**Tracked hull-climbing crawler for weld inspection**

**Who needs it, and why**
- Inspection contractors who look for cracks in the welds of ships' hulls and offshore piles. Divers and rope crews are slow and at risk.
- They run it from a boat or quay, and swap probes and leads on site.

**What it is**
- A tethered, tracked crawler that climbs steel, carries an ACFM weld probe and shows the pilot the probe and the surroundings.

**Targets**
- Works in air and down to 150 m, the probe's own limit; IP68.
- Climbs in any attitude on flat plate, and on piles from 3.5 m diameter in any direction. Crosses weld caps 3 mm high.
- Holds against slipping with a factor of 2, with 50 N of tether load.
- Travels at 130 mm/s or more, and turns on the spot.
- Scans butt welds and right-angled fillet welds, at least 140 mm clear of the tracks, ahead and to both sides.
- Presses the probe on with 5 to 25 N while scanning. A snag must not break the arm.
- Stays where it is when stopped or without power.
- Two people can set it on the steel and take it off with hand tools.
- At most 550 mm wide with the arm ahead, 600 mm high and 40 kg in air.

**Must fit**
- Probe: up to 0.5 kg; body 24 x 48 x 36 mm, nose 16 x 26 mm, M3 threads in ends and face.
- Tether: 30 mm, 12-way plug on an M24x1.5 socket; 72 V at up to 560 W, a separate 36 V pair, data, video and stop loop.
- A recovery line, from which it can hang.

**Volume, cost and making**
- 12 a year. A premium product: reliability comes before price, but tooling must pay back at this volume.
- The maker is a small subsea equipment firm with machining, sheet metal, welding and assembly. Its suppliers offer castings, mouldings, printing, gears, springs, coatings and circuit boards.

# The design

**What keeps it on the wall**

I start with grip, because everything else hangs from it. I estimate 30 kg, but take 34 kg for this sum: 34 x 9.81 plus 50 N of tether is about 385 N. At a friction of 0.5 that needs 770 N of pull on a vertical wall, and 1.54 kN with the factor of 2.

Thrusters don't work in air, and electromagnets let go when the power fails. Permanent magnets do neither. I could put them in the belts, but then most of them ride round the top doing nothing. I hang them under the deck instead, beside the tracks and close to the middle between the axles. There a curved surface changes their gap least.

Eight N52 blocks of 50 x 50 x 12.5 mm sit on two 8 mm steel back plates, north and south in turn. I calculate 2.4 kN at a gap of 8 mm: 2400 x 0.5 / 385 = 3.1. The pods then clear flat steel by 6.7 mm, enough for a 3 mm weld cap, and their ends are ramped.

Four posts a side carry the pull to an 8 mm aluminium deck. The belts' middles stand 90 mm outside the magnets' centrelines, so the deck's middle bends with 1200 N x 90 mm = 108 N m. Cut-outs there leave about 150 mm of its length, and 108,000 / (150 x 8² / 6) = 68 MPa, well below the alloy's 276.

On piles the pull depends on direction. I work at 3 m diameter for margin. Going round, I estimate 2.0 kN. Going along, the crown rises between the tracks, so 6 mm shims come out from above the posts and restore 2.4 kN. Turned across without shims, only 0.9 kN is left.

Such magnets would slam the crawler on to the steel. Two M8 jack screws, driven from above, ease it down and lift its front by 50 mm for removal; about 0.2 kN should then remain. On a wall that can't hold 334 N, so the recovery line must carry the crawler first.

**A motor that hides inside its belt**

A motor with brake, encoder and gear head is 145 mm long, plus 26 mm of shaft. Set across the crawler, two of them take 342 of the 550 mm allowed. I would rather keep the room between the belts for magnets, electronics and tether, so each motor lies lengthwise in a sealed body between the belt's runs, and an 18:22 bevel pair turns the drive through 90 degrees. Spur gears of 18, 25 and 28 teeth take it to the axle.

With the 103:1 head that makes 196:1. At 7,000 rpm the axle turns at 35.7 rpm, and the belt's pitch radius of 39.6 mm gives 148 mm/s.

Climbing takes 193 N a track for weight and tether, plus friction of the belt on its slides. If the slides bore a track's whole 1.2 kN at a friction of 0.3, that would be 553 N. The wheels bear a part, so I estimate 450 N. I rate the axle at 21 N m, which is 530 N, with a peak of 35 N m, or 880 N. Before losses in bevels and spurs (1.90:1), the gear head must give 11 N m and 18.4 N m; it is good for 15 and 22.5. At each wheel, ball bearings on both sides of the belt's middle share its load.

The rubber belt is moulded round an aramid cord band and runs on polyethylene slides. Road wheels would spare friction, but they would need seals and bearings in the 6 mm between body and belt.

**Reaching a weld, and letting go of it**

A probe fixed in front can't follow a weld beside the tracks, so the arm slews. Arm, head and probe weigh about 3.3 kg. With their centre 250 mm out, they ask 8 N m on a wall, and I rate the axis at 15. The motor's 0.8 N m, through a 20:25 spur pair and a 42-tooth worm wheel, makes 42 N m before losses, so 36% efficiency is enough. The worm's lead angle is under 5 degrees, so it holds without a brake.

A single lifting arm would tilt the probe by up to 24 degrees as it reaches down, and its gimbal allows 15. A parallelogram with 180 mm links keeps the head level. A Tr10x2 screw pushes a 46 mm crank: 15 N m needs about 330 N, and gives 83 N at the front pivots, where even the whole arm's weight is only 32 N. This screw holds by itself too.

A wrist rolls the probe 48 degrees each way, for fillets. Its gear head gives 6.5 N m for the 3.6 that I rate. Below it two springs, 0.26 N/mm together, press the probe on with 11 to 19 N over a 30 mm slide. The lift holds the slide at 12 mm, which gives 14 N. If the shoe snags, a tolerance ring in the knee slips between 4.2 and 5.8 N m; over the 95 mm that the slide then leaves, that is 44 to 61 N. The wrist drum has the same ring.

The camera's tilt axis stands 468 mm above the steel and the probe is some 460 mm ahead of it, so the pilot has to look down at about 45 degrees. Tilt reaches 53 degrees down, and a slip ring lets the pan turn without end. But the arm's head stands in that line while the probe hangs straight down.

**Keeping 15 bar out**

Oil compensation would let me thin the walls, but a housing would need refilling and bleeding each time it is opened. I use dry housings with O-rings and 25 bar lip seals. The slew gearbox is the awkward one: 1.5 MPa on a roof of about 116 x 142 mm is well over 20 kN. Three pillars, 0.05 mm clear of the base, meet it at depth and carry their share past the spindle bearings.

At 12 a year, patterns and dies don't pay, and castings would have to be proved tight. Housings, links and brackets are milled or turned from 6061 and anodised; some flat parts are laser-cut. That asks for corner radii that a stout cutter reaches, and for flat sealing faces. The belt alone gets a mould. Wet shafts are 316, and the tracks' spur gears are hardened 42CrMo4. I buy motors, bevels, worm set, lead screw, bearings, seals, magnets and wet-mate connectors.

A hub under the deck converts 72 V to 36 V. All drives at their limits draw 13.2 A x 36 V = 475 W, about 530 W from the tether at 90% efficiency. Logic and camera have their own pair and outlast a stop. Leads loop outside the slew joint with slack for 350 degrees, and end in wet-mate plugs. At the tether's termination they are potted in.

**Building and opening it**

Each track is built as a module: wheels laid into the belt, outer cover, gears, then the inner cover with motor and driver as one cassette. Hub and tracks go under the deck. The magnet pods, potted on a nonmagnetic bench and never parted again, follow. Then come gearbox, carrier with camera, canister, actuator and arm. In service a magnet pod and then its track come off the deck, by four screws each; the motor comes out with the track's inner cover. A star knob frees the probe holder.

**Does it do the job?**

- Depth and IP68: to be tested, at 2.3 MPa.
- Work in air: not shown; how hot motors and converter get without water round them must be worked out.
- Grip: met by calculation on flat plate (3.1 on a wall; overhead, 2.4 kN carries 385 N), round a pile (2.6) and along one (3.1 without shims). Missed when turned across a pile: 900 x 0.5 / 385 = 1.2, so the recovery line must be kept taut. Screw drives must replace the shims and hold the gap as it turns; their force, weight and power are to be worked out. All the pulls still have to be measured.
- Weld caps: clearance met, with 6.7 mm under the pods on flat plate and about 4 mm under the tether gimbal along a 3.5 m pile; the grip while the belts ride over a cap is to be tested.
- Speed: met, 148 mm/s for the 130 asked. Turning on a dry wall may take 830 of the 880 N peak; that is thin, and to be tested.
- Reach: met on flat steel, 188 mm ahead of the belts and about 164 mm outside the track modules. Ahead on piles it is still open: round one of 3.5 m the probe tilts by about 13 of the gimbal's 15 degrees, so the crawler's own rocking must be worked out. Missed beside the tracks on piles: the wrist housing overhangs a belt there, so the lift must stop at level or 3 degrees above, too high for the pile's flank. A longer probe holder must reach it, its length to be worked out; that costs raised clearance. The 32 mm that fillets ask for would also take the wrist's 3.6 N m to about 3.6 x 167 / 135 = 4.5, over the 4.2 at which its ring may slip, so its drive and ring must be sized anew.
- Butt welds: met ahead on flat steel. Missed beside the tracks: the probe turns with the arm, so there it lies across a weld that the crawler drives along, and with its one field coil it can miss cracks that run with the weld. The longer holder must give it a quarter turn for these too.
- Fillet welds: missed beside the tracks. Rolled by 45 degrees, the sole stays 182 - 64 - 135 x 0.71 = 22 mm above flat steel with the lift level, where about 8 mm is needed. With the slide held at 12 mm, this asks for at least (22 - 8) / 0.71 + 12 = 32 mm more holder. It must also turn the probe a quarter turn and tilt it outward: the wrist lays it only in welds that run away from the tracks, and the crawler can't drive along those. Ahead the lift goes low enough, but only an upright plate that ends short of the tracks leaves them room. For longer plates the buyer must say whether scanning from beside will do, once the new holder allows it.
- Contact force: met as set. The sliding parts' weight, with the heaviest probe, changes 14 N by about 7 N either way. At the ends of the slide's travel both limits are slightly passed, so scans must pause outside about 4 to 26 mm. There 11 + 4 x 0.26 - 7 = 5.0 N and 11 + 26 x 0.26 + 7 = 24.8 N leave no margin, so the sliding weight and the springs must be measured before these limits are set.
- View: met for the surroundings. Missed for the probe while it hangs straight down, hidden by the arm's head. The camera must move outward until it sees past; how far is to be worked out.
- Snags: the knee's slip is to be tested. Missed with the wrist rolled to its stop pin, where it can't give further outward. That pin must be sized to shear before the arm breaks.
- Holding without power: magnets, brakes, worm and screw; the brakes, and the wrist's gear head, which has none, are to be tested on a wall.
- On and off by hand tools: to be tested.
- Width 475 mm of 550 and height 513 mm of 600: met as drawn; the width must be checked again with the camera moved outward.
- Mass: met on the estimate of 30 kg, and at the 34 taken for the grip, of 40 allowed; to be weighed with the pod drives, which neither counts.
- Supply: about 530 W of 560 without the pod drives, but that rests on an assumed 90%. The converter's efficiency at full load must be confirmed, and the pod drives' power must still be added.
- Swaps on site: met for the probe with its lead, and for the leads of tracks and slew. Missed for the leads potted into wrist and inclinometer, and for the five in the tether's termination. Question to the buyer: may these wait for the workshop, or must they get sockets too?
- Probe and tether: both fit as drawn, the probe with its 24 x 48 x 36 mm body, and the tether on its M24x1.5 socket, with four ways for 72 V and two each for 36 V, data, video and stop loop.
- Recovery line: it pulls on two bridle wires at the termination; to be proof-loaded.
- Cost: not costed; whether the belt's mould pays back on 24 belts a year must be worked out from a quote. Shims must be changed between pile directions until the screw drives replace them.

None of these changes is in the model below yet. Next:

1. Size and draw the pod drives, shear pin, longer holder (with the wrist's drive and ring) and camera's new place; release waits for all four.
2. Set the scan limits, finish the open sums, get the buyer's answers and do the tests above; release waits for these too.

design.py (build123d, millimetres) builds the pieces and their assembly, and ends with product, the parts list, where each made piece names the folder of its shop programs. Its other words: bodies: what moves as one, the first standing still; joins: how the copies of a body hold; joints: a tree, each at 0 in the pose drawn; stops: copies that meet at the end of a range; loops: pins that close a linkage; couples: gears, screws, belts and cables; rolls: how it runs on the floor; springs: their two ends; cables: drawn only; order: each copy with the way it comes from, and how far; show: about six seconds of the product at work; along: threaded on before the wire is fixed; yearly: how many are made in a year; spec: the ratings, loads, sizes and flows of such a product; drives: what moves each axis; tools: tool points with their payload. Part 1 of 6:

FILE: design.py
"""Tethered magnetic track crawler for weld inspection on hulls. The steel is the floor; the crawler drives toward -y."""

from collections import defaultdict
from functools import cache
from math import acos, asin, atan, atan2, ceil, copysign, cos, degrees, hypot, pi, radians, sin, sqrt, tan

from build123d import *


X, Y, Z = Vector(1, 0, 0), Vector(0, 1, 0), Vector(0, 0, 1)
CUT = Mode.SUBTRACT

# ---- Shop standards
PITCH = {2: 0.4, 2.5: 0.45, 3: 0.5, 4: 0.7, 5: 0.8, 6: 1, 8: 1.25, 11.11: 1.27, 24: 1.5}
CLEARANCE = {2: 2.4, 2.5: 2.9, 3: 3.4, 4: 4.5, 5: 5.5, 6: 6.6}
COUNTERBORE = {2: 4.4, 2.5: 5, 3: 6, 4: 8, 5: 9.5, 6: 11}
PORT = 11.11  # 7/16-20 UNF port of a wet-mate bulkhead socket
LEAD_IN, PRESS, PLAY = 0.5, 0.04, 0.05
SLIP, EASY = 0.03, 0.1  # oversize of the reamers for a piece that slips on to dowels
STUD, STUD_RELIEF = 7.6, 1.6  # M6 stud of a post
PIVOT_THREAD = 11  # of an ISO 7379 shoulder screw, 8 with M6
LOW_HEAD = 1.5  # of the pivot screw under the tether gimbal, which clears the crown of a 3 m pile
CORD, GROOVE_W, GROOVE_D, GROOVE_LAND = 2.62, 3.4, 2.05, 2  # cover seals
THIN_CORD, THIN_W, THIN_D, THIN_LAND = 1.5, 2, 1.15, 1.5  # small face seals
BEARINGS = {"688": (8, 16, 5), "708": (8, 22, 7), "6000": (10, 26, 8), "6001": (12, 28, 8), "6901": (12, 24, 6), "6002": (15, 32, 9), "6804": (20, 32, 7), "6805": (25, 37, 7)}
SEALS = {"10x16": (10, 16, 4), "12x20": (12, 20, 5), "12x24": (12, 24, 5), "16x28": (16, 28, 5), "20x32": (20, 32, 5), "25x35": (25, 35, 5), "25x37": (25, 37, 6)}
SEAL_CONE, SEAL_CONE_L = 2.2, 2.5  # ISO 6194-1 lead-in of a shaft that enters a lip seal, on the diameter and along it
BOARD_T, JUMPER, CLIP_BORE, LOOM_BORE, CLIP_WALL = 1.6, 5, 6.6, 11.6, 1.4
SLEEVES = {"Marker sleeve": (JUMPER + 0.2, 7, 22), "Bridle sleeve": (3.2, 7, 22), "Cable tie": (JUMPER + 0.2, 7.5, 3.5), "Loom tie": (LOOM_BORE, 14, 3.5)}  # bore, diameter, length
CARD_L, CARD_W, CARD_HOLES = 54, 34, [(x, y) for x in (-23.5, 23.5) for y in (-13.5, 13.5)]  # axis and probe boards
CARD_PLUGS = {"supply": (-22.6, 0), "load": (22.6, 0), "encoder": (-0.4, -12.8), "12 V": (12.7, -12.8)}
GH_H, VH_H, VH_SIDE = 7.3, 16.5, (19, 5)  # JST plugs when mated: upright GH and VH, and reach and wire height of a side-entry VH
DRIVE_BOARD_L, DRIVE_BOARD_W, BRIDGE_H, DRIVE_BOARD_HOLES = 76, 44, 3.5, [(x, y) for x in (-34.5, 34.5) for y in (-18.5, 18.5)]
DRIVE_PLUGS = {"supply": (-23, -10), "motor": (-23, 2), "bus": (7, -17.8), "encoder": (20, -17.8)}
HUB_PLUGS = {"tether": (-14, 38), "logic and stop": (-28.5, 17), "bus": (26.5, -20), "leak": (26.5, -28)}
TRACK_OUTLETS = {"left track": (1, -12), "right track": (1, -1)}
AXIS_OUTLETS = {"slew": (26.5, 4), "lift": (26.5, -4), "canister and camera": (26.5, -12)}
HUB_BOARD_W, HUB_BOARD_L, HUB_BOARD_H, HUB_BOARD_HOLES = 66, 88, 16, [(x, y) for x in (-29, 29) for y in (-40, 40)]
# Under the hub board, in its frame: the converter, with the holes and pins (x, y, diameter) of a DOSA half brick, and the brake resistor
BRICK, BRICK_Y, BRICK_ROW, BRICK_LUG, PIN_TOP, PIN_PLAY = (61, 57.9, 12.7), 3, 24.13, 11, 19, 0.4
BRICK_HOLES = [(x, BRICK_Y + y) for x in (-25.4, 25.4) for y in (-BRICK_ROW, BRICK_ROW)]
BRICK_PINS = [(x, BRICK_Y + BRICK_ROW, 1) for x in (-17.78, -7.62, 17.78)] + [(x, BRICK_Y - BRICK_ROW, d) for x, d in ((17.78, 2), (7.62, 1), (0, 1), (-7.62, 1), (-17.78, 2))]
RESISTOR, RESISTOR_AT = (21, 16, 5), (-10, -35.5)
RESISTOR_PINS = [(RESISTOR_AT[0] + 8, RESISTOR_AT[1] + y, 1) for y in (5, -5)]

# ---- Track module: x outward from the belt's middle, y from the drive axle, z from the axles
TRACK_X, DRIVE_Y, AXLE_Z, AXLES = 195, 145, 50, 308
BELT_W, WHEEL_R, BELT_R, LUG_R, LUGS, LUG_TOP, LUG_FOOT = 50, 38, 44, 50, 22, 16, 22
BELT_TEETH, WHEEL_TEETH, TOOTH_R, TOOTH_GAP_R, LAYER_T = 66, 19, 3, 3.3, 0.8
RIB_W, RIB_H, RIB_PLAY, TOOTH_W = 8, 4, 0.5, 28  # the belt's guide rib, and the teeth that cross it
CORD_W, WINDING_NOSE = 44, 1.5  # the cord band, and the noses of the mould's mandrel on which it is stretched
BELT_PITCH = 2 * AXLES / (BELT_TEETH - WHEEL_TEETH)
CORD_R = WHEEL_TEETH * BELT_PITCH / (2 * pi)
BAY, OUTER_X, OUTER_R, OUTER_ROUND = 26, 39, 37, 3
FLANGE_X, FLANGE_R, INNER_T, INNER_PAD, INNER_BOSS = -50, 40, 8, 4, 3
AXLE_SEAT, OUTER_BOSS, OUTER_SEAT, IDLER_SEAT = -40, 22, 27, 11
CORE_Y, CORE_Z = (-266, -41), 32
SLIDE_Y, SLIDE_W, RAMP_L, RAMP_H = (-264, -43), 2 * BAY - 0.2, 20, 4  # flange and outer cover take the slide's side load
SLIDE_T = WHEEL_R - CORE_Z
ROOM_Y, ROOM_Z, ROOM_R, DEEP_Y, GEAR_FLOOR, CROSS_FLOOR, ROOM_FLOOR = (-262, 24), 24, 10.5, -47, -41, 15, 18
SPUR_M, SPUR_Z, SPUR_W = 1.5, (28, 25, 18), 8  # axle gear, idler gear, pinion
SPUR_X = GEAR_FLOOR - 0.5 - SPUR_W
IDLER_GEAR_Y = -SPUR_M * (SPUR_Z[0] + SPUR_Z[1]) / 2
CROSS_Y = IDLER_GEAR_Y - SPUR_M * (SPUR_Z[1] + SPUR_Z[2]) / 2
AXLE_HEX, CROSS_HEX, HEX_PLAY, CROSS_END_PLAY, NEEDLE_L, THRUST_T = 13, 11, 0.1, 0.3, 10, 0.4
IDLER_GEAR_FLOOR = SPUR_X + NEEDLE_L + 0.5
BEVEL_M, BEVEL_Z, BEVEL_FACE, MOTOR_X, MOTOR_Y, BRACKET_Y = 2, (22, 18), 10, -7, -115, -98
CROSS_TURN, BEVEL_WASHER_T, MOTOR_SHOULDER, MOTOR_SHAFT_L, MOTOR_KEY_L = 10, 1, 2.5, 26, 20
TRACK_MOTOR_PCD, MOTOR_KEY, TRACK_PORT_Y, DRIVE_BOARD_Y, BRIDGE_AT = 35, (3.5, 0, 14), -248, -178, (2, 0)
MOTOR_SCREW_HOLE, MOTOR_SCREW_BORE, MOTOR_SCREW_SUNK = 4.3, 7.4, 4.2  # ISO 273 fine; the counterbore keeps 0.8 from the needle bearing
BRACKET_FOOT, BRACKET_DOWELS = [(y, z) for y in (-121, -131) for z in (-11, 11)], [(-106, -11), (-106, 11)]
INNER_SCREWS = [(y, z) for y in (-15, -105, -175, -255) for z in (-34.5, 34.5)] + [(34.5, 0), (-272, -20), (-272, 20)]
OUTER_SCREWS = [(y, z) for y in (-92, -104, -242) for z in (-28, 28)]
REAR_DOWELS, FRONT_DOWELS = ([(y, z) for z in (-19, 19)] for y in (-116, -231))
OUTER_DOWELS, OUTER_SPARES = REAR_DOWELS + FRONT_DOWELS, [(-AXLES, -20), (-AXLES, 20)]
HATCH_Y, HATCH_Z, HATCH_T, HATCH_SCREWS = (-72, -21), 25, 1.5, [(y, z) for y in (-27, -66) for z in (-20, 20)]
SLIDE_SCREWS = [(x, y) for x in (-20, 20) for y in (-70, -153, -236)]
BLOCK_Y, BLOCK_PAD_Y, BLOCK_Z, BLOCK_BASE, DRAW_X, TAKE_UP = (-22, 34), -10, 13.5, 10, 32, 3

# ---- Deck and what hangs under it
DECK_Z, DECK_T, DECK_X, DECK_Y = 98, 8, 165, (-169, 181)
UNDER = DECK_Z - DECK_T
DECK_BOLT_X, DECK_BOLTS_Y, DECK_SUNK_Y, DECK_DOWEL_X, DECK_DOWELS_Y = 151, (-68, 68), (-82, 82), 160, (-100, 100)
DOWEL_SLOT_L, DECK_DOWEL_DEPTH = 8, 4.5
HANDLE_X, HANDLE_SPAN, HANDLE_H = 153, 100, 40
POSTS = [(103, 131), (109, 67), (109, -68), (129, -129)]
TAIL_POST = (122, 83)  # on the right, the rear post stands clear of the gearbox's tail
SIDE_POSTS = {-1: POSTS, 1: [TAIL_POST] + POSTS[1:]}
ANODE_BOLTS, ANODE_SUNK = [(122, 68), (122, -68)], (128, 51)
SPARE_SUNK, SPARE_TAPPED, SPARE_BOLT, CABLE_SLOT = [(127, 161)], [(145, 157), (153, -26), (127, -118)], (111, -109), (69, 166)
# The magnets' pull draws belts and deck down by 1.5, to a gap of 8. They then pull 2.4 kN; at a friction of 0.5 that holds three times the 385 N of crawler and tether.
# So set, they pull 2.0 kN going round a pile of 3 m diameter. To go along it the shims come out: the gap is 8 again, and the pods clear the steel by 5.
# Turned across the pile without shims they pull 0.9 kN, so for that the line on the bridle is kept taut.
BACK_X, BACK_W, BACK_Z, BACK_T, BACK_EYE, SHIM_T = 105, 50, 22, 8, 7, 6
# Two jack screws, driven from above through the deck with the arm straight ahead, ease the crawler on to the steel, and raise its front by 50 to take it off: the pull is then 0.2 kN.
# On a wall it hangs from its bridle before they are turned.
JACK_AT, JACK_L, JACK_TRAVEL = (111, -157), 80, UNDER - BACK_Z - BACK_T  # below the deck
MAGNET, MAGNET_H, MAGNET_STEP, PAIR_STEP, POD_Y, LET_DOWN_R = 50, 12.5, 55, 120, DRIVE_Y - AXLES / 2, 16
MAGNETS_Y = [(pair * PAIR_STEP + k * MAGNET_STEP) / 2 for pair in (-1, 1) for k in (-1, 1)]
POD_W, POD_L, POD_RAMP, POD_SCREWS = 57, 280, (14, 6), [(x, y) for x in (-12, 12) for y in (-121, 121)]
POD_RESIN, POD_COVER_T, POD_COVER_L = 0.5, 0.8, 232  # under the magnets
POD_H = MAGNET_H + POD_RESIN + POD_COVER_T
HUB_X, HUB_Y, HUB_Z, HUB_LID_T, HUB_LID_END, HORN_X = 49, (-25, 180), 40, 8, 134, 35
HUB_ROOM_X, HUB_ROOM_Y, HUB_ROOF = 35, (-11, 120), 84
HUB_SCREWS = [(-41.5, 173), (41.5, 173), (0, 129), (-42, 82), (42, 112)]
HUB_LID_SCREWS = [(x, y) for x in (-44.5, 44.5) for y in (-4, 55, 114)] + [(-18, -20.5), (18, -20.5), (-18, 129.5), (18, 129.5)]
HUB_FRONT_PORTS, HUB_SLEW_PORT, HUB_FEED_PORT = [(-18, 73), (18, 73)], (81, 73), (103, 57)  # the power lead enters on the left, the signal lead on the right
HUB_BOARD_Y, HUB_CARD_Y = 36, 99

# ---- Tether gimbal
TETHER_Z, TETHER_PITCH_Y, TETHER_YAW_Y, TETHER_YAW = 62, 198, 213, 21
TETHER_RISE, TETHER_SWING = 13.6, 24.5
EAR_T, EAR_SCREWS = 10, [(y, z) for y in (-48, -28) for z in (-14, 10)]
YOKE_X, YOKE_Z, YOKE_WALL, YOKE_W = 48, 45.5, 10, 16
EAR_PIN = (-YOKE_W / 2 - 3, -13)  # the yoke rests on it, which keeps the termination off the steel
TERM_D, TERM_NOSE_D, TERM_Z, TERM_BORE, TERM_FLAT, BRIDLE_Z = 70, 36, (-48, 36), 36, 34.5, 27
TERM_FLANGE_D, TERM_FLANGE_T, TERM_NECK_D, TERM_NECK, TERM_SCREW_R = 76, 8, 46, 28, 30
TERM_LEADS = [(-7, -33), (7, -33), (0, -39.5)]
TERM_FEED, TERM_FEED_Y, FEED = -36, 4.8, 7  # power lead, signal lead and track leads: 8 x 0.5 mm2

# ---- Slew gearbox: it lies diagonally on the deck
GEARBOX_TURN, BASE_Z, BASE_PAD_Z, CASE_Z, CASE_ROOF, CASE_BOSS_Z = 45, 104, 107, 146, 138, 152
CASE_X, CASE_Y, CASE_WALL, TAIL_X, TAIL_Y = 68, (-88, 74), 10, (-43, 7), 186
WING_X, WING_SCREWS, WING_HOLE, CASE_TOP_SCREWS = 99, [(x, y) for x in (-89, 89) for y in (-42, 39)], (73, -35), [(-32, -70), (-60, -43)]
CASE_SCREWS = [(x, y) for x in (-64, 64) for y in (-45, 5, 50)] + [(-25, -84), (25, -84), (30, 70), (-39, 100), (3, 100), (-39, 150), (3, 150), (-18, 182)]
WORM_M, WORM_D, WHEEL_Z, WORM_Z, WORM_L = 1.5, 18, 42, 122, 28
WORM_ANGLE = degrees(asin(WORM_M / WORM_D))
WORM_LEAD = pi * WORM_M / cos(radians(WORM_ANGLE))
WORM_WHEEL_D = WHEEL_Z * WORM_LEAD / pi
WORM_X = -(WORM_WHEEL_D + WORM_D) / 2
SLEW_M, SLEW_Z, SLEW_PINION_TURN = 1, (25, 20), 93
SLEW_MOTOR_X, SLEW_MOTOR_Y, SLEW_MOTOR_L, WORM_WHEEL_W = WORM_X + SLEW_M * sum(SLEW_Z) / 2, 65, 80, 10
WORM_BLOCK_Y, WORM_BLOCK_T, WORM_BLOCK_TOP, WORM_BLOCK_SCREW, WORM_BLOCK_DOWEL, WORM_SHIM_T = 24, 20, 10, (12, 11), (12, 16.8), 0.2
SLEW_BLOCK_T, SLEW_BLOCK_SEAT, SLEW_BLOCK_BORE, SLEW_BLOCK_SCREW, READER_SCREWS = 6, 2, 8, 14.5, [(34, -7), (34, 7)]
# The case seats on its rim alone. At depth its pillars meet the base and bear the water's pressure; the upper bearing has more room in its seat, as roof and floor bow between them.
CASE_PILLARS, PILLAR_GAP, SPINDLE_END_PLAY = [(-14, -40), (26, -33), (24, 35)], 0.05, 0.2
SPINDLE_TOP, SLEW_HUB_D, SLEW_HUB_Z = 165.5, 80, 153
TAIL_PLATE_X, TAIL_PLATE_T, TAIL_PLATE_SCREWS, LEVEL_X = 30, 8, [(x, z) for x in (-36, 0) for z in (112, 134)], 20
GEARBOX_PORT, LOOM_X = (-20, 124), -38
MOTOR_PCD, MOTOR_PILOT = 17, 12  # face of the 22 mm gearmotors

# ---- Carrier: x across the arm, y to the rear
SLEW, CARRIER_Z, CARRIER_T, CARRIER_X, CARRIER_EAR_X, CARRIER_Y = 35, 174, 8, 42, 70, (-120, 145)
CARRIER_SCREWS = [(x, y) for x in (-25, 25) for y in (-20, 20)]
PIVOT_Y, LOWER_Z, LINK_RISE, LINK_L, LINK_R, LIFT, LIFT_TOP = -102, 182, 50, 180, 13, 4, 26
LOWER_X, LOWER_T, HEAD_X, UPPER_X, BRACKET_X, PLATE_T = 26, 8, 35, 46, 57, 10
BRACKET_R, BRACKET_SCREWS = 18, (-11, 11)
WINDOW_PLATE, WINDOW_SCREWS, WINDOW_X, WINDOW_W, WINDOW_Y, ROD_SCREWS = (50, 131), (58, 90, 122), 21, 26, (61, 118), (50, 145)
WINDOW_CLIPS = [(-32, 126), (-3, 126), (28, 126)]
CRANK_BACK, CRANK_H, CRANK_X, CRANK_T, CRANK_R, CRANK_SCREWS = 3, 46, 26, 9, 15, (-10, 10)
CRANK_LUG, CHEEK_SCREWS = (27, 30, 42), [(2, 18), (21, 37)]  # on the left cheek: the lug's end, bottom and top, and two screws
TRUNNION_D, TRUNNION_FLAT, NUT_SCREW_X, NUT_FLANGE_D, NUT_FLANGE_T = 20, 6, 10, 26, 7
NUT_W, NUT_H, NUT_BACK = 30, 13, 8  # the nut's body, inside the trunnion
CLEVIS_Y, CLEVIS_Z, CLEVIS_X, CLEVIS_R, CLEVIS_SCREWS = 121, 227, 20, 11, [(x, y) for x in (-22, 22) for y in (-2, 16)]
BOX_X, BOX_Z, BOX_Y, BOX_LID_T, BOX_LID_CHAMFER, LUG_X, LUG_END = 23, (-17, 16), (-162, -18), 6, 4, 19, 14
BOX_ROOM_X, BOX_ROOM_Y, BOX_FLOOR, BOX_PORT_Y, LIFT_MOTOR_L = 15, (-138, -30), -11.5, -45, 86
BOX_LID_SCREWS, BOX_REAR_SCREW, BOX_SIDE_SCREWS, BOX_NOTCH = [(x, y) for x in (-15, 15) for y in (-147, -22.5)], (0, -22.5), [(x, y) for x in (-20.7, 20.7) for y in (-120, -72)], 3.5
NOSE_L, NOSE_CAP_T, NOSE_SCREWS, STUB_END, STUB_PIN = 24, 9, [(x, y) for x in (-17, 17) for y in (-11.5, 11.5)], 55, 48
NOSE_NOTCH, NOSE_BEARINGS = 3, (6, 15)  # the bearings of lift and wrist, from the motor's face
LEAD_D, LEAD_PITCH, LEAD_L, LEAD_END, LIFT_TANG = 10, 2, 84, 7, 3  # Tr10x2
OUTRIGGER_T, OUTRIGGER_SCREWS = 6, [(43, -72), (60, -45), (43, 25), (60, 25)]
CAN_X, CAN_Y, CAN_D, CAN_BORE, CAN_CAP_T, CAN_FLAT, CAN_SCREW_R, CAN_FOOT = 174, (-85, 70), 78, 66, 12, 35, 35.8, 8
CAN_PORTS = [(0, 20), (0, -2)]
BONDING_SCREWS = [(CAN_X - x, CAN_Y[0] - 2, OUTRIGGER_T / 2) for x in (0, 16)]

# ---- Head and probe holder
WRIST_Z, WRIST, BULKHEAD_SCREWS = -64, 45, (0, 16)
WRIST_SWING, WRIST_STOP_R, CLUTCH_D, CLUTCH_L, KEEPER_Z = 48, 14.75, 14, 12, 17
WRIST_CAN_D, WRIST_CAN_L, WRIST_FLANGE_D, WRIST_SCREW_R = 28, 60, 42, 17.5
# The gear head lies in bulkhead and nose, the motor in the can; the 16 behind it take the plugs and 70 of spare lead.
WRIST_HEAD_D, WRIST_HEAD_L, WRIST_MOTOR_D, WRIST_MOTOR_L, WRIST_FACE, WRIST_TANG, WRIST_CAN_BORE = 28, 40, 19, 82, 44, 5, 23
WRIST_NOSE_L, WRIST_SPIGOT, WRIST_SPIGOT_L, CIRCLIP_T = 28, 32, 5, 1.2
DRUM_D, DRUM_L, DRUM_NOSE_D, DRUM_NOSE_L, DRUM_FLAT, KNOB_Y = 35, 4, 24, 18, 10, -8
CLAMP_X, CLAMP_L, CLAMP_TOP, TONGUE_X, TONGUE_R = 15, 22, 19, 8, 10.5
KNEE_Z, KNEE_SWING, KNEE_FLOOR, KNEE_WEB = -28, 45, 11, 8
HOLDER_X, HOLDER_T, HOLDER_TOP, HOLDER_FOOT, SLEEVE_L = (18, 32), 18, 15, -60, 12  # so long that the head clears deck and belts at any slew
ROD_X, ROD_Y, ROD_SEAT, SLIDE_TRAVEL, STOP_SEAT, SENSOR_Y, SENSOR_L = sum(HOLDER_X) / 2, -31, 4, 30, 5, -45, 48
GIMBAL_Y, GIMBAL_Z, GIMBAL_T, GIMBAL_WALL, GIMBAL_SWING, STOP_PIN_Y = -55, -109, 8, 5, 15, -7
PROBE_X, PROBE_Y, PROBE_TOP, PROBE_FACE, PROBE_NOSE, LIFT_OFF = 12, 24, 16, 26, (16, 26), 0.5
SOLE_X, SOLE_Y, SHOE_Y, SHOE_T, SKI_H = 11, 22, 34, 6, 5
RING_X = PROBE_X / cos(radians(GIMBAL_SWING)) + GIMBAL_T / 2 * tan(radians(GIMBAL_SWING))
RING_Y, RING_OUTSIDE = PROBE_Y + 0.7, 18.5  # the ring has 0.3 of room under each head of the probe's pivots
FORK_X = RING_OUTSIDE + 0.9
SPRING_D, SPRING_WIRE, SPRING_COILS, SPRING_FREE = 11.8, 0.7, 12, 89
SPRING_L = HOLDER_FOOT - GIMBAL_Z - GIMBAL_T / 2

# ---- Camera
CAMERA_AT, CAMERA_D, CAMERA_BORE, CAMERA_SCREW_R, CAMERA_POST_R, CAMERA_POST_L = (-82, 59), 90, 76, 42, 40, 30
CAMERA_RING, CAMERA_BRACKET_T, CAMERA_TAB_SCREWS, CAMERA_CLIP = (48, 32), 8, [(x, y) for x in (-32, -18) for y in (49, 69)], (-62, 112)
CAMERA_CAP_T, BARREL_L, PAN_L, SPIGOT = 16, 110, 52, 10
PAN_SLOT_FLOOR, PAN_BEARINGS, PAN_M, PAN_Z, PAN_PLATE_Z, PAN_POST_R = 8, (36, 4), 1, (36, 18), -25, 28
PAN_MOTOR_Y = PAN_M * sum(PAN_Z) / 2
YOKE_H, YOKE_FLAT, TILT_H, PAN_FLANGE_R = 42, 32, 93, 17
LEAD_COVER_T, PIN_END, PIN_KEY = 3, YOKE_FLAT + 9, YOKE_FLAT + 2
ARM_SCREWS, ARM_DOWELS, ARM_COVER_SCREWS = [(y, z) for y in (-14, 14) for z in (9, 32)], [(-19, 20), (19, 20)], [(-16, 66), (16, 66)]
HEAD_FLAT, HEAD_SEAM, HEAD_ROOM, HEAD_FLOOR, BEZEL_FACE, CROWN_SCREWS = 31, 24, (21, 27), -26, 40, [(-12, 4), (12, 4)]
BEZEL_SCREWS, LAMPS, LENS_D = [(x, y) for x in (-27, 27) for y in (-17, 17)], [(-8, 13), (8, 13)], 18
TILT_M, TILT_Z, TILT_FOOT, ZOOM_SCREWS = 0.5, (56, 20), [(-5, -11), (-5, 11)], [(0, -17), (0, 17)]
TILT_PINION_W, TILT_SHAFT_D, TILT_SHAFT_FLAT, TILT_END_PLAY = 4, 3, 1.2, 0.4
TILT_MOTOR_Z = -TILT_M * sum(TILT_Z) / 2
TILT_STOP_R, TILT_WALL, PAN_HOME_R, HEAD_LEAD, HEAD_LEAD_X = 10, -9, 13.5, 3, 37
COUPLING_D, COUPLING_L, COUPLING_X, BUNG_SEAT = 5, 14, 4, 13
TILT_SWING = degrees(acos((TILT_WALL + 1) / TILT_STOP_R))


# ======== Features ========

def polar(r, count, start=0):
    """Points evenly spaced on a circle."""
    return [(r * cos(radians(start + 360 * k / count)), r * sin(radians(start + 360 * k / count))) for k in range(count)]


def at_x(x, points):
    return [(x, y, z) for y, z in points]


def at_y(y, points):
    return [(x, y, z) for x, z in points]


def at_z(z, points):
    return [(x, y, z) for x, y in points]


def mirrored(points):
    return [(s * x, y) for s in (-1, 1) for x, y in points]


def shifted(points, dx=0, dy=0):
    return [(x + dx, y + dy) for x, y in points]


def shape(*corners):
    """A flat face from corners (x, y), or (x, y, radius) where they are rounded."""
    face = Face(Wire.make_polygon([c[:2] for c in corners]))
    for x, y, r in (c for c in corners if len(c) > 2 and c[2]):
        face = face.fillet_2d(r, [face.vertices().sort_by_distance((x, y, 0))[0]])
    return face if face.normal_at().Z > 0 else -face


def panel(x0, x1, y0, y1, r=0):
    return shape((x0, y0, r), (x1, y0, r), (x1, y1, r), (x0, y1, r))


def corner_notch(x, y, out_x, out_y, r=3.5):
    """The room of a screw's head at (x, y), open toward the corner that lies this way."""
    sx, sy = copysign(1, out_x), copysign(1, out_y)
    return shape((x - sx * r, y - sy * r, r), (x + sx * 4 * r, y - sy * r), (x + sx * 4 * r, y + sy * 4 * r), (x - sx * r, y + sy * 4 * r))


def grown(face, by):
    return Face(face.outer_wire().offset_2d(by))


def seal_groove(room, plane, land=GROOVE_LAND, width=GROOVE_W, depth=GROOVE_D):
    """An O-ring's groove round a room, sunk against the plane's normal (along it, if the depth is negative)."""
    with BuildSketch(plane) as band:
        add(grown(room, land + width))
        add(grown(room, land), mode=CUT)
    extrude(band.sketch, -depth, mode=CUT)


def chamfered(corners):
    """(radius, z) of an outline given as (diameter, z), or (diameter, z, chamfer)."""
    points, out = [Vector(c[0] / 2, c[1]) for c in corners], []
    for k, corner in enumerate(corners):
        sides = (points[k - 1], points[(k + 1) % len(points)])
        out += [points[k] + (q - points[k]).normalized() * corner[2] for q in sides] if len(corner) > 2 else [points[k]]
    return [(p.X, p.Y) for p in out]


def turned(*corners, mode=Mode.ADD):
    """A body of revolution about z."""
    revolve(Plane.XZ * shape(*chamfered(corners)), Axis.Z, mode=mode)


def bush(bore, d, z0, z1, edge=0):
    """A plain ring, or a plain round if the bore is 0."""
    broken = (edge,) if edge else ()
    inside = broken if bore else ()
    turned((bore, z0, *inside), (d, z0, *broken), (d, z1, *broken), (bore, z1, *inside))


def hole_body(d, depth, kind, through, head, sink):
    """The room of one hole, along +z from its mouth."""
    r, top = d / 2, head[1] if head else 0
    outline = [(0, 0)] + ([(head[0] / 2, 0), (head[0] / 2, top)] if head else [])
    mouth = sink / 2 if sink else r + LEAD_IN if kind == "seat" else r
    outline += [(mouth, top), (r, top + mouth - r)] if mouth > r else [(r, top)]
    outline.append((r, depth))
    if not through and kind in ("tap", "ream"):
        r, depth = (r - PITCH[d] / 2, depth + 1.6 * PITCH[d]) if kind == "tap" else (r - 0.1, depth + 0.6)
        outline += [(r, outline[-1][1]), (r, depth)]
    outline.append((0, depth if through or kind in ("seat", "flat") else depth + r * tan(radians(20))))
    return Solid.revolve(Plane.XZ * shape(*outline), 360, Axis.Z)


def hole(points, way, d, depth, kind="drill", through=False, head=None, sink=0):
    """Holes from these points into the piece. kind: drill, flat (flat-bottomed), tap, ream or seat (bored, with a lead-in)."""
    room = hole_body(d, depth, kind, through, head, sink)
    add([Plane(p, z_dir=way) * room for p in points], mode=CUT, clean=False)


def clear(m, points, way, depth, sunk=False, bore=0):
    """Clearance holes for a screw: plain, countersunk, or counterbored so deep."""
    hole(points, way, CLEARANCE[m], depth, through=True, head=(COUNTERBORE[m], bore) if bore else None, sink=2.24 * m if sunk else 0)


def tapped(m, points, way, depth, through=False):
    hole(points, way, m, depth, "tap", through)


def reamed(d, points, way, depth, through=False, both=False):
    """Reamed holes with a lead-in at their mouth, or at both ends."""
    hole(points, way, d, depth, "ream", through, sink=d + 0.6)
    if both:
        hole([Vector(p) + way * depth for p in points], -way, d - 0.2, 1, through=True, sink=d + 0.6)


def keyway(width, reach, z0, z1):
    """A broached DIN 6885 keyway toward +x."""
    with BuildSketch(Plane.XY.offset(z0)) as slot:
        add(panel(0, reach, -width / 2, width / 2))
    extrude(slot.sketch, z1 - z0, mode=CUT)


def hex_bore(flats, z0, z1):
    with BuildSketch(Plane.XY.offset(z0)) as bore:
        RegularPolygon(flats / 2, 6, major_radius=False)
    extrude(bore.sketch, z1 - z0, mode=CUT)


def d_bore(d, flat, z0, z1):
    """A broached bore with one flat toward +x."""
    with BuildSketch(Plane.XY.offset(z0)) as bore:
        Circle(d / 2)
        add(panel(flat, d, -d, d), mode=CUT)
    extrude(bore.sketch, z1 - z0, mode=CUT)


def hex_end(flats, z0, z1):
    with BuildSketch(Plane.XY.offset(z0)) as waste:
        Circle(flats)
        RegularPolygon(flats / 2, 6, major_radius=False, mode=CUT)
    extrude(waste.sketch, z1 - z0, mode=CUT)


def keyseat(width, length, z, floor):
    """A DIN 6885 keyseat on the +x side of a shaft."""
    with BuildSketch(Plane.YZ.offset(floor)) as seat:
        with Locations((0, z)):
            SlotOverall(length, width, rotation=90)
    extrude(seat.sketch, 2 * width, mode=CUT)


def flank(m, z, backlash, shift=0):
    """(radius, half the angle of the tooth) from root to tip of a 20 degree involute tooth, whose profile is shifted outward by so much."""
    pitch, alpha = m * z / 2, radians(20)
    base, root, tip = pitch * cos(alpha), pitch - 1.25 * m + shift, pitch + m + shift
    half = lambda r: (pi * m / 2 + 2 * shift * tan(alpha) - backlash) / (2 * pitch) + tan(alpha) - alpha - (tan(a := acos(min(base / r, 1))) - a)
    first = max(base, root)
    return [(r, half(r)) for r in [root] * (root < base - 0.01) + [first + (tip - first) * (k / 4) ** 1.5 for k in range(5)]]


def teeth(m, z, z0, z1):
    """A toothed disc with one tooth on +x; the backlash is 0.08 modules."""
    side = flank(m, z, 0.08 * m)
    spot = lambda r, a: Vector(r * cos(a), r * sin(a), z0)
    edges = []
    for k in range(z):
        mid, after = (2 * pi * n / z for n in (k, k + 1))
        up, down = [spot(r, mid - a) for r, a in side], [spot(r, mid + a) for r, a in side[::-1]]
        edges += [Edge.make_line(*up[:2]), Edge.make_line(*down[-2:])] * (len(side) > 5)
        edges += [Edge.make_three_point_arc(*up[-5::2]), Edge.make_line(up[-1], down[0]), Edge.make_three_point_arc(*down[:5:2])]
        edges.append(Edge.make_line(down[-1], spot(side[0][0], after - side[0][1])))
    add(Solid.extrude(Face(Wire(edges)), (0, 0, z1 - z0)))


def gear(m, z, z0, z1, bore, *hub):
    """A hobbed gear, bored through with a lead-in; hub: its outline (diameter, z) from bottom to top."""
    teeth(m, z, z0, z1)
    low, high = (hub[0][1], hub[-1][1]) if hub else (z0, z1)
    if hub:
        turned((0, low), *hub, (0, high))
    turned((0, low), (bore + 0.6, low), (bore, low + 0.3), (bore, high - 0.3), (bore + 0.6, high), (0, high), mode=CUT)


def thread_groove(lead, root, crest, root_width, angle, z0, turns):
    """A right-hand helical groove with straight flanks, starting on +x at z0."""
    half = root_width / 2 + (crest + 0.2 - root) * tan(radians(angle / 2))
    section = Plane.XZ * shape((root, z0 - root_width / 2), (crest + 0.2, z0 - half), (crest + 0.2, z0 + half), (root, z0 + root_width / 2))
    one = Solid.sweep(section, Wire([Edge.make_helix(lead, lead, crest, (0, 0, z0))]), is_frenet=True)
    for start in (0, 1):
        add([Pos(0, 0, k * lead) * one for k in range(start, turns, 2)], mode=CUT, clean=False)


# ======== Standard and bought parts ========

def hex_socket(flats, top, depth):
    with BuildSketch(Plane.XY.offset(top)) as socket:
        RegularPolygon(flats / 2, 6, major_radius=False)
    extrude(socket.sketch, -depth, mode=CUT)


@cache
def make_screw(kind, m, length):
    """Cap (ISO 4762), Sunk (ISO 10642), Button (ISO 7380), Hex (ISO 4017) or Set (ISO 4026) screw."""
    tip = [(0, -length), (m, -length, 0.1 * m)]
    key = {2: 1.5, 2.5: 2, 3: 2.5, 4: 3, 5: 4, 6: 5}[m]
    small_key = {2.5: 1.5, 3: 2, 4: 2.5, 5: 3, 6: 4}.get(m)
    with BuildPart() as screw:
        if kind == "Cap":
            head = {2: 3.8, 2.5: 4.5, 3: 5.5, 4: 7, 5: 8.5, 6: 10}[m]
            turned(*tip, (m, 0), (head, 0), (head, m, 0.1 * m), (0, m))
            hex_socket(key, m, 0.55 * m)
        elif kind == "Sunk":
            turned(*tip, (m, -0.62 * m), (2.24 * m, 0), (0, 0))
            hex_socket(small_key, 0, 0.45 * m)
        elif kind == "Button":
            head, high = {2.5: 4.7, 3: 5.7, 4: 7.6, 5: 9.5, 6: 10.5}[m], 0.55 * m
            turned(*tip, (m, 0), (head, 0), (head, 0.15 * high), (0.9 * head, 0.4 * high), (0.72 * head, 0.75 * high), (0.5 * head, high), (0, high))
            hex_socket(small_key, high, 0.35 * m)
        elif kind == "Hex":
            turned(*tip, (m, 0), (0, 0))
            with BuildSketch():
                RegularPolygon(5, 6, major_radius=False)
            extrude(amount=4)
        else:
            turned(*tip, (m, 0), (0, 0))
            hex_socket(m / 2, 0, 0.45 * m)
    return screw.part


@cache
def make_shoulder_screw(d, length, m, thread, low=False):
    """ISO 7379, or the same with a low head; the origin is the face that the shoulder bears on."""
    head, high = {8: (13, 5.5), 4: (7, 3)}[d]
    top = length + (LOW_HEAD if low else high)
    with BuildPart() as screw:
        turned((0, -thread), (m, -thread, 0.1 * m), (m, 0), (d - PLAY, 0), (d - PLAY, length), (head, length), (head, top, 0.5), (0, top))
        hex_socket(d / 2, top, 0.6 * high)
    return screw.part


@cache
def make_ring(bore, d, length, edge=0):
    """Washers, sleeves, dowels and other plain rounds, from z = 0."""
    with BuildPart() as ring:
        bush(bore, d, 0, length, edge)
    return ring.part


def make_bearing(name, ring):
    bore, d, width = BEARINGS[name]
    split = bore + 0.32 * (d - bore)
    return make_ring(bore, split, width) if ring == "inner" else make_ring(split + 0.5, d, width)


@cache
def make_lip_seal(name):
    """Its back stands clear of a bearing's inner ring."""
    bore, d, width = SEALS[name]
    with BuildPart() as seal:
        turned((bore + 1, 0.4), (d - 4, 0.4), (d - 4, 0), (d, 0, 0.3), (d, width), (d - 2, width), (d - 2, 1.2), (bore + 2.6, 1.2), (bore + 1.8, width - 0.5), (bore, width - 0.5), (bore, width - 2))
    return seal.part


@cache
def make_o_ring(bore, cord):
    with BuildPart() as ring:
        Torus((bore + cord) / 2, cord / 2)
    return ring.part


@cache
def make_cover_seal(room, land=GROOVE_LAND, width=GROOVE_W, cord=CORD):
    """An O-ring as it lies in the groove round a room."""
    path = grown(room(), land + width / 2).outer_wire()
    with BuildPart() as ring:
        with BuildSketch(Plane(path @ 0, z_dir=path % 0)):
            Circle(cord / 2)
        sweep(path=path)
    return ring.part


@cache
def make_flange_bush():
    with BuildPart() as part:
        turned((8, 0), (10, 0, 0.3), (10, PLATE_T), (16, PLATE_T), (16, PLATE_T + 0.9), (8, PLATE_T + 0.9))
    return part.part


@cache
def make_key(width, length, form):
    """DIN 6885, lying along z on its floor at x = 0; form AB is square at its upper end."""
    with BuildPart() as key:
        with BuildSketch(Plane.YZ):
            SlotOverall(length, width, rotation=90)
            if form == "AB":
                add(panel(-width / 2, width / 2, 0, length / 2))
        extrude(amount=width)
    return key.part


@cache
def make_lock_nut():
    with BuildPart() as nut:
        with BuildSketch():
            RegularPolygon(5, 6, major_radius=False)
            Circle(3, mode=CUT)
        extrude(amount=5.2)
        turned((6, 5.2), (9.4, 5.2), (8, 7), (6, 7))
    return nut.part


def standoff_stud(length):
    """The long ones may stand on a board."""
    return 5 if length > 6 else 4


@cache
def make_standoff(length):
    """M2.5 hexagon standoff, male below and female above."""
    with BuildPart() as post:
        with BuildSketch():
            RegularPolygon(2.25, 6, major_radius=False)
        extrude(amount=length)
        bush(0, 2.5, -standoff_stud(length), 0)
        hole([(0, 0, length)], -Z, 2.5, 5, "flat")
    return post.part


@cache
def make_bridge():
    """The drive board's power chip, HSOP-36; it hangs under the board."""
    with BuildPart() as chip:
        with BuildSketch():
            Rectangle(11, 15.9)
        extrude(amount=-BRIDGE_H)
        with BuildSketch():
            Rectangle(14.2, 11.4)
        extrude(amount=-0.3)
    return chip.part


@cache
def make_gap_pad():
    """Squeezed between the bridge's heat slug and the inner cover; the 6 W at full current warm the chip by 35 K."""
    with BuildPart() as pad:
        with BuildSketch():
            Rectangle(15, 20)
        extrude(amount=6 - BRIDGE_H)
    return pad.part


@cache
def make_socket():
    """Wet-mate bulkhead socket; its 7/16-20 UNF thread points to -z."""
    with BuildPart() as socket:
        with BuildSketch():
            RegularPolygon(8, 6, major_radius=False)
        extrude(amount=7)
        turned((6, -9), (PORT, -9, 0.8), (PORT, 7), (12, 7), (12, 17, 0.8), (6, 17))
    return socket.part


def plug_sleeve(tip, top):
    turned((12, 7), (17, 7, 0.5), (17, 26, 1), (13, 26), (tip, top), (0, top), (0, 17), (12, 17))
    with BuildSketch(Plane.XY.offset(11)) as flutes:
        with PolarLocations(8.9, 10):
            Circle(1.1)
    extrude(flutes.sketch, 15, mode=CUT)


@cache
def make_plug():
    with BuildPart() as plug:
        plug_sleeve(8, 56)
    return plug.part


@cache
def make_elbow_plug():
    """Its lead leaves toward +x."""
    with BuildPart() as plug:
        plug_sleeve(11, 47)
        with BuildSketch(Plane.YZ):
            with Locations((0, 42)):
                Circle(4.5)
        extrude(amount=14)
    return plug.part


@cache
def make_port_plug():
    with BuildPart() as plug:
        turned((0, -9), (PORT, -9, 0.8), (PORT, 0), (15, 0), (15, 3, 0.5), (0, 3))
        hex_socket(4.8, 3, 4)
    return plug.part


@cache
def make_gland():
    """M8 cable penetrator; the lead's jacket passes right through, and is potted in it."""
    bore = JUMPER + 0.1
    with BuildPart() as gland:
        with BuildSketch():
            RegularPolygon(5, 6, major_radius=False)
            Circle(bore / 2, mode=CUT)
        extrude(amount=4)
        turned((bore, -6), (8, -6, 0.6), (8, 4), (9, 4), (8, 10), (bore, 10))
    return gland.part


def clip_reach(bore):
    return bore / 2 + 5.7


@cache
def make_clip(bore=CLIP_BORE):
    """Nylon P-clip; the origin is under its screw, and the lead runs along y."""
    with BuildPart() as clip:
        with BuildSketch(Plane.XZ):
            add(panel(-4.5, clip_reach(bore), 0, 2))
            with Locations((clip_reach(bore), bore / 2 + CLIP_WALL)):
                Circle(bore / 2 + CLIP_WALL)
                Circle(bore / 2, mode=CUT)
        extrude(amount=5, both=True)
        clear(4, [(0, 0, 2)], -Z, 2)
    return clip.part


@cache
def make_cable_tie(bore, d, width):
    with BuildPart() as tie:
        with BuildSketch():
            Circle(d / 2)
            add(panel(0, d / 2 + 3, -2.5, 2.5, 0.5))
            Circle(bore / 2, mode=CUT)
        extrude(amount=width)
    return tie.part


@cache
def make_gearmotor(d, length, pilot, shaft, pcd, m, count):
    """A gearmotor's case: gear head, motor and encoder behind its face at z = 0."""
    with BuildPart() as case:
        turned((0, -length), (d - 2, -length, 0.5), (d - 2, -0.85 * length), (d, -0.85 * length), (d, -0.42 * length), (d - 1, -0.42 * length), (d - 1, -0.4 * length),
               (d, -0.4 * length), (d, 0, 0.3), (pilot, 0), (pilot, 1), (shaft + 0.1, 1), (shaft + 0.1, -5), (0, -5))
        hole(at_z(0, polar(pcd / 2, count, 90)), -Z, m, 2.5 * m, "flat")
    return case.part


@cache
def make_track_motor():
    """103:1 planetary head, 110 W motor, power-off brake and encoder."""
    with BuildPart() as case:
        turned((0, -145), (30, -145, 1), (30, -137), (32, -137), (32, -122), (38, -122, 0.5), (38, -56), (42, -56, 0.5), (42, 0, 0.5), (26 - PLAY, 0), (26 - PLAY, 2, 0.3), (15.1, 2), (15.1, -10), (0, -10))
        hole(at_z(0, polar(TRACK_MOTOR_PCD / 2, 4, 45)), -Z, 4, 9, "flat")
    return case.part


WRIST_MOTOR_SCREWS = polar(MOTOR_PCD / 2, 6, 90)


@cache
def make_wrist_motor():
    """1104:1 planetary head, 5 W motor and encoder."""
    with BuildPart() as case:
        turned((0, -WRIST_MOTOR_L), (WRIST_MOTOR_D, -WRIST_MOTOR_L, 0.5), (WRIST_MOTOR_D, -WRIST_HEAD_L), (WRIST_HEAD_D, -WRIST_HEAD_L, 0.5), (WRIST_HEAD_D, 0, 0.5),
               (MOTOR_PILOT, 0), (MOTOR_PILOT, 1), (8.1, 1), (8.1, -5), (0, -5))
        hole(at_z(0, WRIST_MOTOR_SCREWS), -Z, 2.5, 6, "flat")
    return case.part


@cache
def make_circlip():
    """DIN 472 for a 24 bore, as it lies in its groove."""
    with BuildPart() as clip:
        with BuildSketch():
            Circle(12.6)
            with Locations((0.5, 0)):
                Circle(10.5, mode=CUT)
            add(panel(0, 13, -3, 3), mode=CUT)
        extrude(amount=CIRCLIP_T)
    return clip.part


@cache
def make_track_motor_shaft():
    with BuildPart() as shaft:
        turned((0, -4.9), (15, -4.9), (15, MOTOR_SHOULDER), (12, MOTOR_SHOULDER), (12, MOTOR_SHAFT_L, LEAD_IN), (0, MOTOR_SHAFT_L))
        keyseat(4, MOTOR_KEY_L, MOTOR_KEY[2], MOTOR_KEY[0])
    return shaft.part


@cache
def make_output(d, length, tang=0):
    """A gearmotor's output shaft, with one flat (toward +x) or a tang so thick."""
    with BuildPart() as shaft:
        bush(0, d, -4.9, length)
        with BuildSketch(Plane.XY.offset(length)):
            add(panel(tang / 2 or 0.4 * d, d, -d, d))
            if tang:
                add(panel(-d, -tang / 2, -d, d))
        extrude(amount=3 - length, mode=CUT)
    return shaft.part


# ======== Track module ========

def track_room():
    return shape((ROOM_Y[0], -ROOM_Z, ROOM_R), (ROOM_Y[1], -ROOM_Z, 22), (ROOM_Y[1], ROOM_Z, 22), (ROOM_Y[0], ROOM_Z, ROOM_R))


def flange_pockets(reach, corner):
    """An arc round the drive axle's bearing, and a pocket on each side of the tension block."""
    arc = SlotArc(Edge.make_circle((20 + reach) / 2, start_angle=-105, end_angle=105), reach - 20, mode=Mode.PRIVATE)
    return [arc] + [panel(8 - AXLES, CORE_Y[0] - 2, s * 17.5, s * reach, corner) for s in (-1, 1)]

@cache
def make_track_body():
    """One billet: the gear flange, and the sealed core that lies inside the belt."""
    with BuildPart() as body:
        with BuildSketch(Plane.YZ.offset(FLANGE_X)):
            with Locations((-AXLES / 2, 0)):
                SlotCenterToCenter(AXLES, 2 * FLANGE_R)
        extrude(amount=-BAY - FLANGE_X)
        with BuildSketch(Plane.YZ):
            add(panel(*CORE_Y, -CORE_Z, CORE_Z, 2))
        extrude(amount=BAY, both=True)
        with BuildSketch(Plane.YZ.offset(FLANGE_X)):  # gear room
            add(track_room())
        extrude(amount=GEAR_FLOOR - FLANGE_X, mode=CUT)
        with BuildSketch(Plane.YZ.offset(GEAR_FLOOR)):  # motor room
            add(panel(ROOM_Y[0], DEEP_Y, -ROOM_Z, ROOM_Z, ROOM_R))
        extrude(amount=CROSS_FLOOR - GEAR_FLOOR, mode=CUT)
        with BuildSketch(Plane.YZ.offset(CROSS_FLOOR)):
            add(panel(ROOM_Y[0], BRACKET_Y, -ROOM_Z, ROOM_Z, ROOM_R))
        extrude(amount=ROOM_FLOOR - CROSS_FLOOR, mode=CUT)
        with BuildSketch(Plane.YZ.offset(GEAR_FLOOR)):  # room for the idler gear's hub
            add(panel(DEEP_Y - 12, IDLER_GEAR_Y + 12, -12, 12, ROOM_R))
        extrude(amount=IDLER_GEAR_FLOOR - GEAR_FLOOR, mode=CUT)
        with BuildSketch(Plane.YZ.offset(-BAY)):  # guide of the tension block
            add(panel(BLOCK_Y[0] - AXLES - 6, BLOCK_Y[1] - AXLES + 6, -BLOCK_Z - 0.1, BLOCK_Z + 0.1, 7.5))
        extrude(amount=BAY - OUTER_X - 0.1, mode=CUT)
        with BuildSketch(Plane.YZ.offset(FLANGE_X)):  # lightening
            add(panel(-AXLES - 28, -AXLES + 30, -30, 30, 20))
        extrude(amount=7.5, mode=CUT)
        with BuildSketch(Plane.YZ.offset(-BAY)):  # lightening round the axles
            add(flange_pockets(36, 7.5))
        extrude(amount=-9, mode=CUT)
        with BuildSketch(Plane.YZ.offset(BAY)):  # lightening
            add(panel(-224, -123, -21, 21, ROOM_R))
        extrude(amount=-3.5, mode=CUT)
        for s in (-1, 1):
            with BuildSketch(Plane.XY.offset(s * FLANGE_R)):  # lightening between the screws
                add([panel(-46, -31, *span, 5.5) for span in ((-206, -180), (-170, -110), (-100, -84))])
            extrude(amount=-s * 11, mode=CUT)
        seal_groove(track_room(), Plane.YZ.offset(FLANGE_X), depth=-GROOVE_D)
        hole([(-BAY, 0, 0)], -X, 32, -BAY - AXLE_SEAT, "seat")  # the water presses seal and bearing against its floor
        hole([(AXLE_SEAT, 0, 0)], -X, 25, AXLE_SEAT - GEAR_FLOOR, through=True)
        hole([(CROSS_FLOOR, CROSS_Y, 0)], X, 26, 8, "seat")
        hole([(CROSS_FLOOR + 8, CROSS_Y, 0)], X, 20, 0.5, "flat")
        hole([(IDLER_GEAR_FLOOR, IDLER_GEAR_Y, 0)], X, 10, 8, "seat")
        tapped(4, at_x(FLANGE_X, INNER_SCREWS), X, 10)
        tapped(4, at_x(BAY, OUTER_SCREWS), -X, 10)
        reamed(4, at_x(BAY, OUTER_DOWELS), -X, 4.5)
        clear(4, [(-DRAW_X, -AXLES - FLANGE_R, 0)], Y, FLANGE_R + BLOCK_Y[0] - 5, sunk=True)
        for s in (-1, 1):  # both edges alike, so that the module serves either side
            tapped(3, at_z(s * CORE_Z, SLIDE_SCREWS), -s * Z, 5.8)
            tapped(6, [(DECK_BOLT_X - TRACK_X, y - DRIVE_Y, s * FLANGE_R) for y in DECK_BOLTS_Y + DECK_SUNK_Y], -s * Z, 10)
            reamed(6, [(DECK_DOWEL_X - TRACK_X, y - DRIVE_Y, s * FLANGE_R) for y in DECK_DOWELS_Y], -s * Z, 8)
    return body.part


@cache
def make_outer_cover():
    with BuildPart() as cover:
        with BuildSketch(Plane.YZ.offset(BAY)):
            with Locations((-AXLES / 2, 0)):
                SlotCenterToCenter(AXLES, 2 * OUTER_R)
        extrude(amount=OUTER_X - BAY)
        fillet(cover.edges().group_by(Axis.X)[-1], OUTER_ROUND)
        with BuildSketch(Plane.YZ.offset(BAY)):  # holds the axle's seal
            Circle(17)
        extrude(amount=OUTER_BOSS - BAY)
        front, rear, half = BLOCK_PAD_Y - AXLES - TAKE_UP, BLOCK_Y[1] - AXLES + TAKE_UP, BLOCK_Z + 0.1
        with BuildSketch(Plane.YZ.offset(BAY)):  # guide of the tension block
            add(panel(BLOCK_Y[0] - AXLES - TAKE_UP, rear, -half, half, 2.7))
        extrude(amount=BLOCK_BASE + 0.1, mode=CUT)
        with BuildSketch(Plane.YZ.offset(BAY)):
            add(panel(front, rear, -half, half, 2.7))
            add(panel(HATCH_Y[0] + 11, HATCH_Y[1] - 11, -15, 15, 6))  # clean-out window
        extrude(amount=OUTER_X - BAY, mode=CUT)
        with BuildSketch(Plane.YZ.offset(BAY)):  # lightening
            add(shape((-264, -13, 7.5), (-224, -13, 4), (-224, -31, 7.5), (-123, -31, 7.5), (-123, -13, 4), (-76, -13, 7.5), (-76, 13, 7.5), (-123, 13, 4), (-123, 31, 7.5), (-224, 31, 7.5), (-224, 13, 4), (-264, 13, 7.5)))
            add(flange_pockets(32, 5.5))
        extrude(amount=OUTER_X - BAY - 3, mode=CUT)
        hole([(BAY, y, z) for y in (front, rear) for z in (-half, half)], X, 5.5, OUTER_X - BAY, "flat", True)  # corner reliefs of the window
        hole([(OUTER_BOSS, 0, 0)], X, 28, OUTER_SEAT + 8 - OUTER_BOSS, "seat")
        hole([(OUTER_SEAT + 8, 0, 0)], X, 22, 0.5, "flat")
        tapped(6, [(OUTER_X, 0, 0)], -X, OUTER_X - OUTER_SEAT - 8.5, through=True)  # the bearing is greased and vented here
        clear(4, at_x(OUTER_X, OUTER_SCREWS), -X, OUTER_X - BAY, bore=4)
        reamed(4 + SLIP, at_x(BAY, REAR_DOWELS), X, OUTER_X - BAY, through=True)  # the pair nearer the axle locates the cover
        reamed(4 + EASY, at_x(BAY, FRONT_DOWELS), X, OUTER_X - BAY, through=True)
        tapped(3, at_x(OUTER_X, HATCH_SCREWS + OUTER_SPARES), -X, 8)
        clear(4, [(DRAW_X, -AXLES - OUTER_R, 0)], Y, OUTER_R + BLOCK_Y[0] - 2, sunk=True)
    return cover.part


@cache
def make_hatch():
    with BuildPart() as hatch:
        with BuildSketch():
            add(panel(*HATCH_Y, -HATCH_Z, HATCH_Z, 7))
            with Locations(*HATCH_SCREWS):
                Circle(CLEARANCE[3] / 2, mode=CUT)
        extrude(amount=HATCH_T)
    return hatch.part


@cache
def make_inner_cover():
    """Carries motor and drive board on a pad that also locates it"""
    pad = FLANGE_X + INNER_PAD
    with BuildPart() as cover:
        with BuildSketch(Plane.YZ.offset(FLANGE_X)):
            add(panel(ROOM_Y[0] - 16, 0, 0.5 - FLANGE_R, FLANGE_R - 0.5, 8))
            add(panel(-20, 0, 0.5 - FLANGE_R, FLANGE_R - 0.5))
            Circle(FLANGE_R - 0.5)
        extrude(amount=-INNER_T)
        with BuildSketch(Plane.YZ.offset(FLANGE_X)):
            add(panel(ROOM_Y[0] + 0.1, CROSS_Y - 22, 0.1 - ROOM_Z, ROOM_Z - 0.1, ROOM_R))
        extrude(amount=INNER_PAD)
        with BuildSketch(Plane.YZ.offset(FLANGE_X - INNER_T)):
            add(panel(CROSS_Y - 17, IDLER_GEAR_Y + 10, -17, 17, 15))
        extrude(amount=-INNER_BOSS)
        with BuildSketch(Plane.YZ.offset(FLANGE_X - INNER_T)):  # lightening
            add(panel(TRACK_PORT_Y + 13, MOTOR_Y - 22, -14.5, 14.5, ROOM_R))
        extrude(amount=7.5, mode=CUT)
        hole([(FLANGE_X, CROSS_Y, 0)], -X, 26, 8 + CROSS_END_PLAY, "seat")  # the bevel pair's thrust holds the cross shaft against its other bearing
        hole([(FLANGE_X - 8 - CROSS_END_PLAY, CROSS_Y, 0)], -X, 20, 0.5, "flat")
        hole([(FLANGE_X, IDLER_GEAR_Y, 0)], -X, 10, 5.5, "seat")
        hole([(FLANGE_X, 0, 0)], -X, 20, 5, "flat")
        reamed(4, at_x(pad, BRACKET_DOWELS), -X, 6.5)
        clear(4, at_x(FLANGE_X - INNER_T, INNER_SCREWS), X, INNER_T, bore=4)
        tapped(4, at_x(pad, BRACKET_FOOT), -X, 7.5)
        tapped(2.5, at_x(pad, shifted(DRIVE_BOARD_HOLES, DRIVE_BOARD_Y)), -X, 6)
        tapped(PORT, [(FLANGE_X - INNER_T, TRACK_PORT_Y, 0)], X, INNER_T + INNER_PAD, through=True)
    return cover.part


@cache
def make_motor_bracket():
    """One bore centres the gear head and holds the needle bearing of the bevel pinion"""
    foot, thick = FLANGE_X + INNER_PAD, BRACKET_Y - MOTOR_Y
    with BuildPart() as bracket:
        with BuildSketch():
            add(shape((foot, BRACKET_Y), (foot, MOTOR_Y - 22), (foot + 6, MOTOR_Y - 22), (foot + 6, MOTOR_Y), (MOTOR_X + 18, MOTOR_Y), (MOTOR_X + 18, BRACKET_Y)))
        extrude(amount=18, both=True)
        hole([(MOTOR_X, BRACKET_Y, 0)], -Y, 26, thick, "seat", True)
        hole(at_y(BRACKET_Y, shifted(polar(TRACK_MOTOR_PCD / 2, 4, 45), MOTOR_X)), -Y, MOTOR_SCREW_HOLE, thick, through=True, head=(MOTOR_SCREW_BORE, MOTOR_SCREW_SUNK))
        clear(4, at_x(foot, BRACKET_FOOT), X, 6)
        reamed(4 + SLIP, at_x(foot, BRACKET_DOWELS), X, 6.5)
    return bracket.part


def on_belt(s):
    """The place s along the belt's cord from its rear end, over the top; x points outward from the wheel's axis."""
    quarter = pi * CORD_R / 2
    s = (s + quarter) % (BELT_TEETH * BELT_PITCH)
    back = s >= 2 * quarter + AXLES
    s -= back * (2 * quarter + AXLES)
    turn, run = min(s, 2 * quarter) / quarter * 90 - 90, max(s - 2 * quarter, 0)
    return Location((run - AXLES if back else -run, 0, 0), (0, 0, turn + 180 * back))


def cord_layer(mode):
    with BuildSketch() as band:
        with Locations((-AXLES / 2, 0)):
            SlotCenterToCenter(AXLES, 2 * CORD_R + LAYER_T)
            SlotCenterToCenter(AXLES, 2 * CORD_R - LAYER_T, mode=CUT)
    extrude(band.sketch, CORD_W / 2, both=True, mode=mode)


@cache
def make_belt_cord():
    """Takes the belt's pull and keeps its pitch"""
    with BuildPart() as cord:
        cord_layer(Mode.ADD)
    return cord.part


@cache
def make_belt():
    """Inside it has a guide rib and the drive teeth in the middle, and a smooth lane for the slide along each edge."""
    with BuildPart() as belt:
        with BuildSketch():
            for k in range(LUGS):
                add(on_belt((3 * k + 2) * BELT_PITCH) * shape((BELT_R - 2, -LUG_FOOT / 2), (LUG_R, -LUG_TOP / 2), (LUG_R, LUG_TOP / 2), (BELT_R - 2, LUG_FOOT / 2)))
            with Locations((-AXLES / 2, 0)):
                SlotCenterToCenter(AXLES, 2 * BELT_R)
                SlotCenterToCenter(AXLES, 2 * LUG_R, mode=Mode.INTERSECT)
                SlotCenterToCenter(AXLES, 2 * WHEEL_R, mode=CUT)
        extrude(amount=BELT_W / 2, both=True)
        for s in (-1, 1):
            with BuildSketch(Plane.XY.offset(s * (RIB_W / 2 + 1))):  # left by the noses, which hold the cord on the pitch line
                add([on_belt((k + 0.5) * BELT_PITCH) * panel(WHEEL_R - 1, CORD_R, -WINDING_NOSE / 2, WINDING_NOSE / 2) for k in range(BELT_TEETH)])
                with Locations((-AXLES / 2, 0)):
                    SlotCenterToCenter(AXLES, 2 * CORD_R - LAYER_T, mode=Mode.INTERSECT)
            extrude(amount=s * BELT_W / 2, mode=CUT)
        with BuildSketch():  # guide rib
            with Locations((-AXLES / 2, 0)):
                SlotCenterToCenter(AXLES, 2 * WHEEL_R + 1)
                SlotCenterToCenter(AXLES, 2 * (WHEEL_R - RIB_H), mode=CUT)
        extrude(amount=RIB_W / 2, both=True)
        with BuildSketch():  # drive teeth
            with Locations(*[on_belt(k * BELT_PITCH) * Pos(WHEEL_R, 0) for k in range(BELT_TEETH)]):
                Circle(TOOTH_R)
        extrude(amount=TOOTH_W / 2, both=True)
        cord_layer(CUT)
    return belt.part


def wheel(*inside):
    """Two grooved rims that guide the belt's rib between them, round this bore."""
    half, d, side, floor = BELT_W / 2, 2 * WHEEL_R, RIB_W / 2 + RIB_PLAY, 2 * (WHEEL_R - RIB_H - 1)
    turned((d, -half, 0.3), (d, -side), (floor, -side), (floor, side), (d, side), (d, half, 0.3), *inside)
    with BuildSketch() as grooves:
        with PolarLocations(WHEEL_R, WHEEL_TEETH):
            Circle(TOOTH_GAP_R)
    extrude(grooves.sketch, half, both=True, mode=CUT)
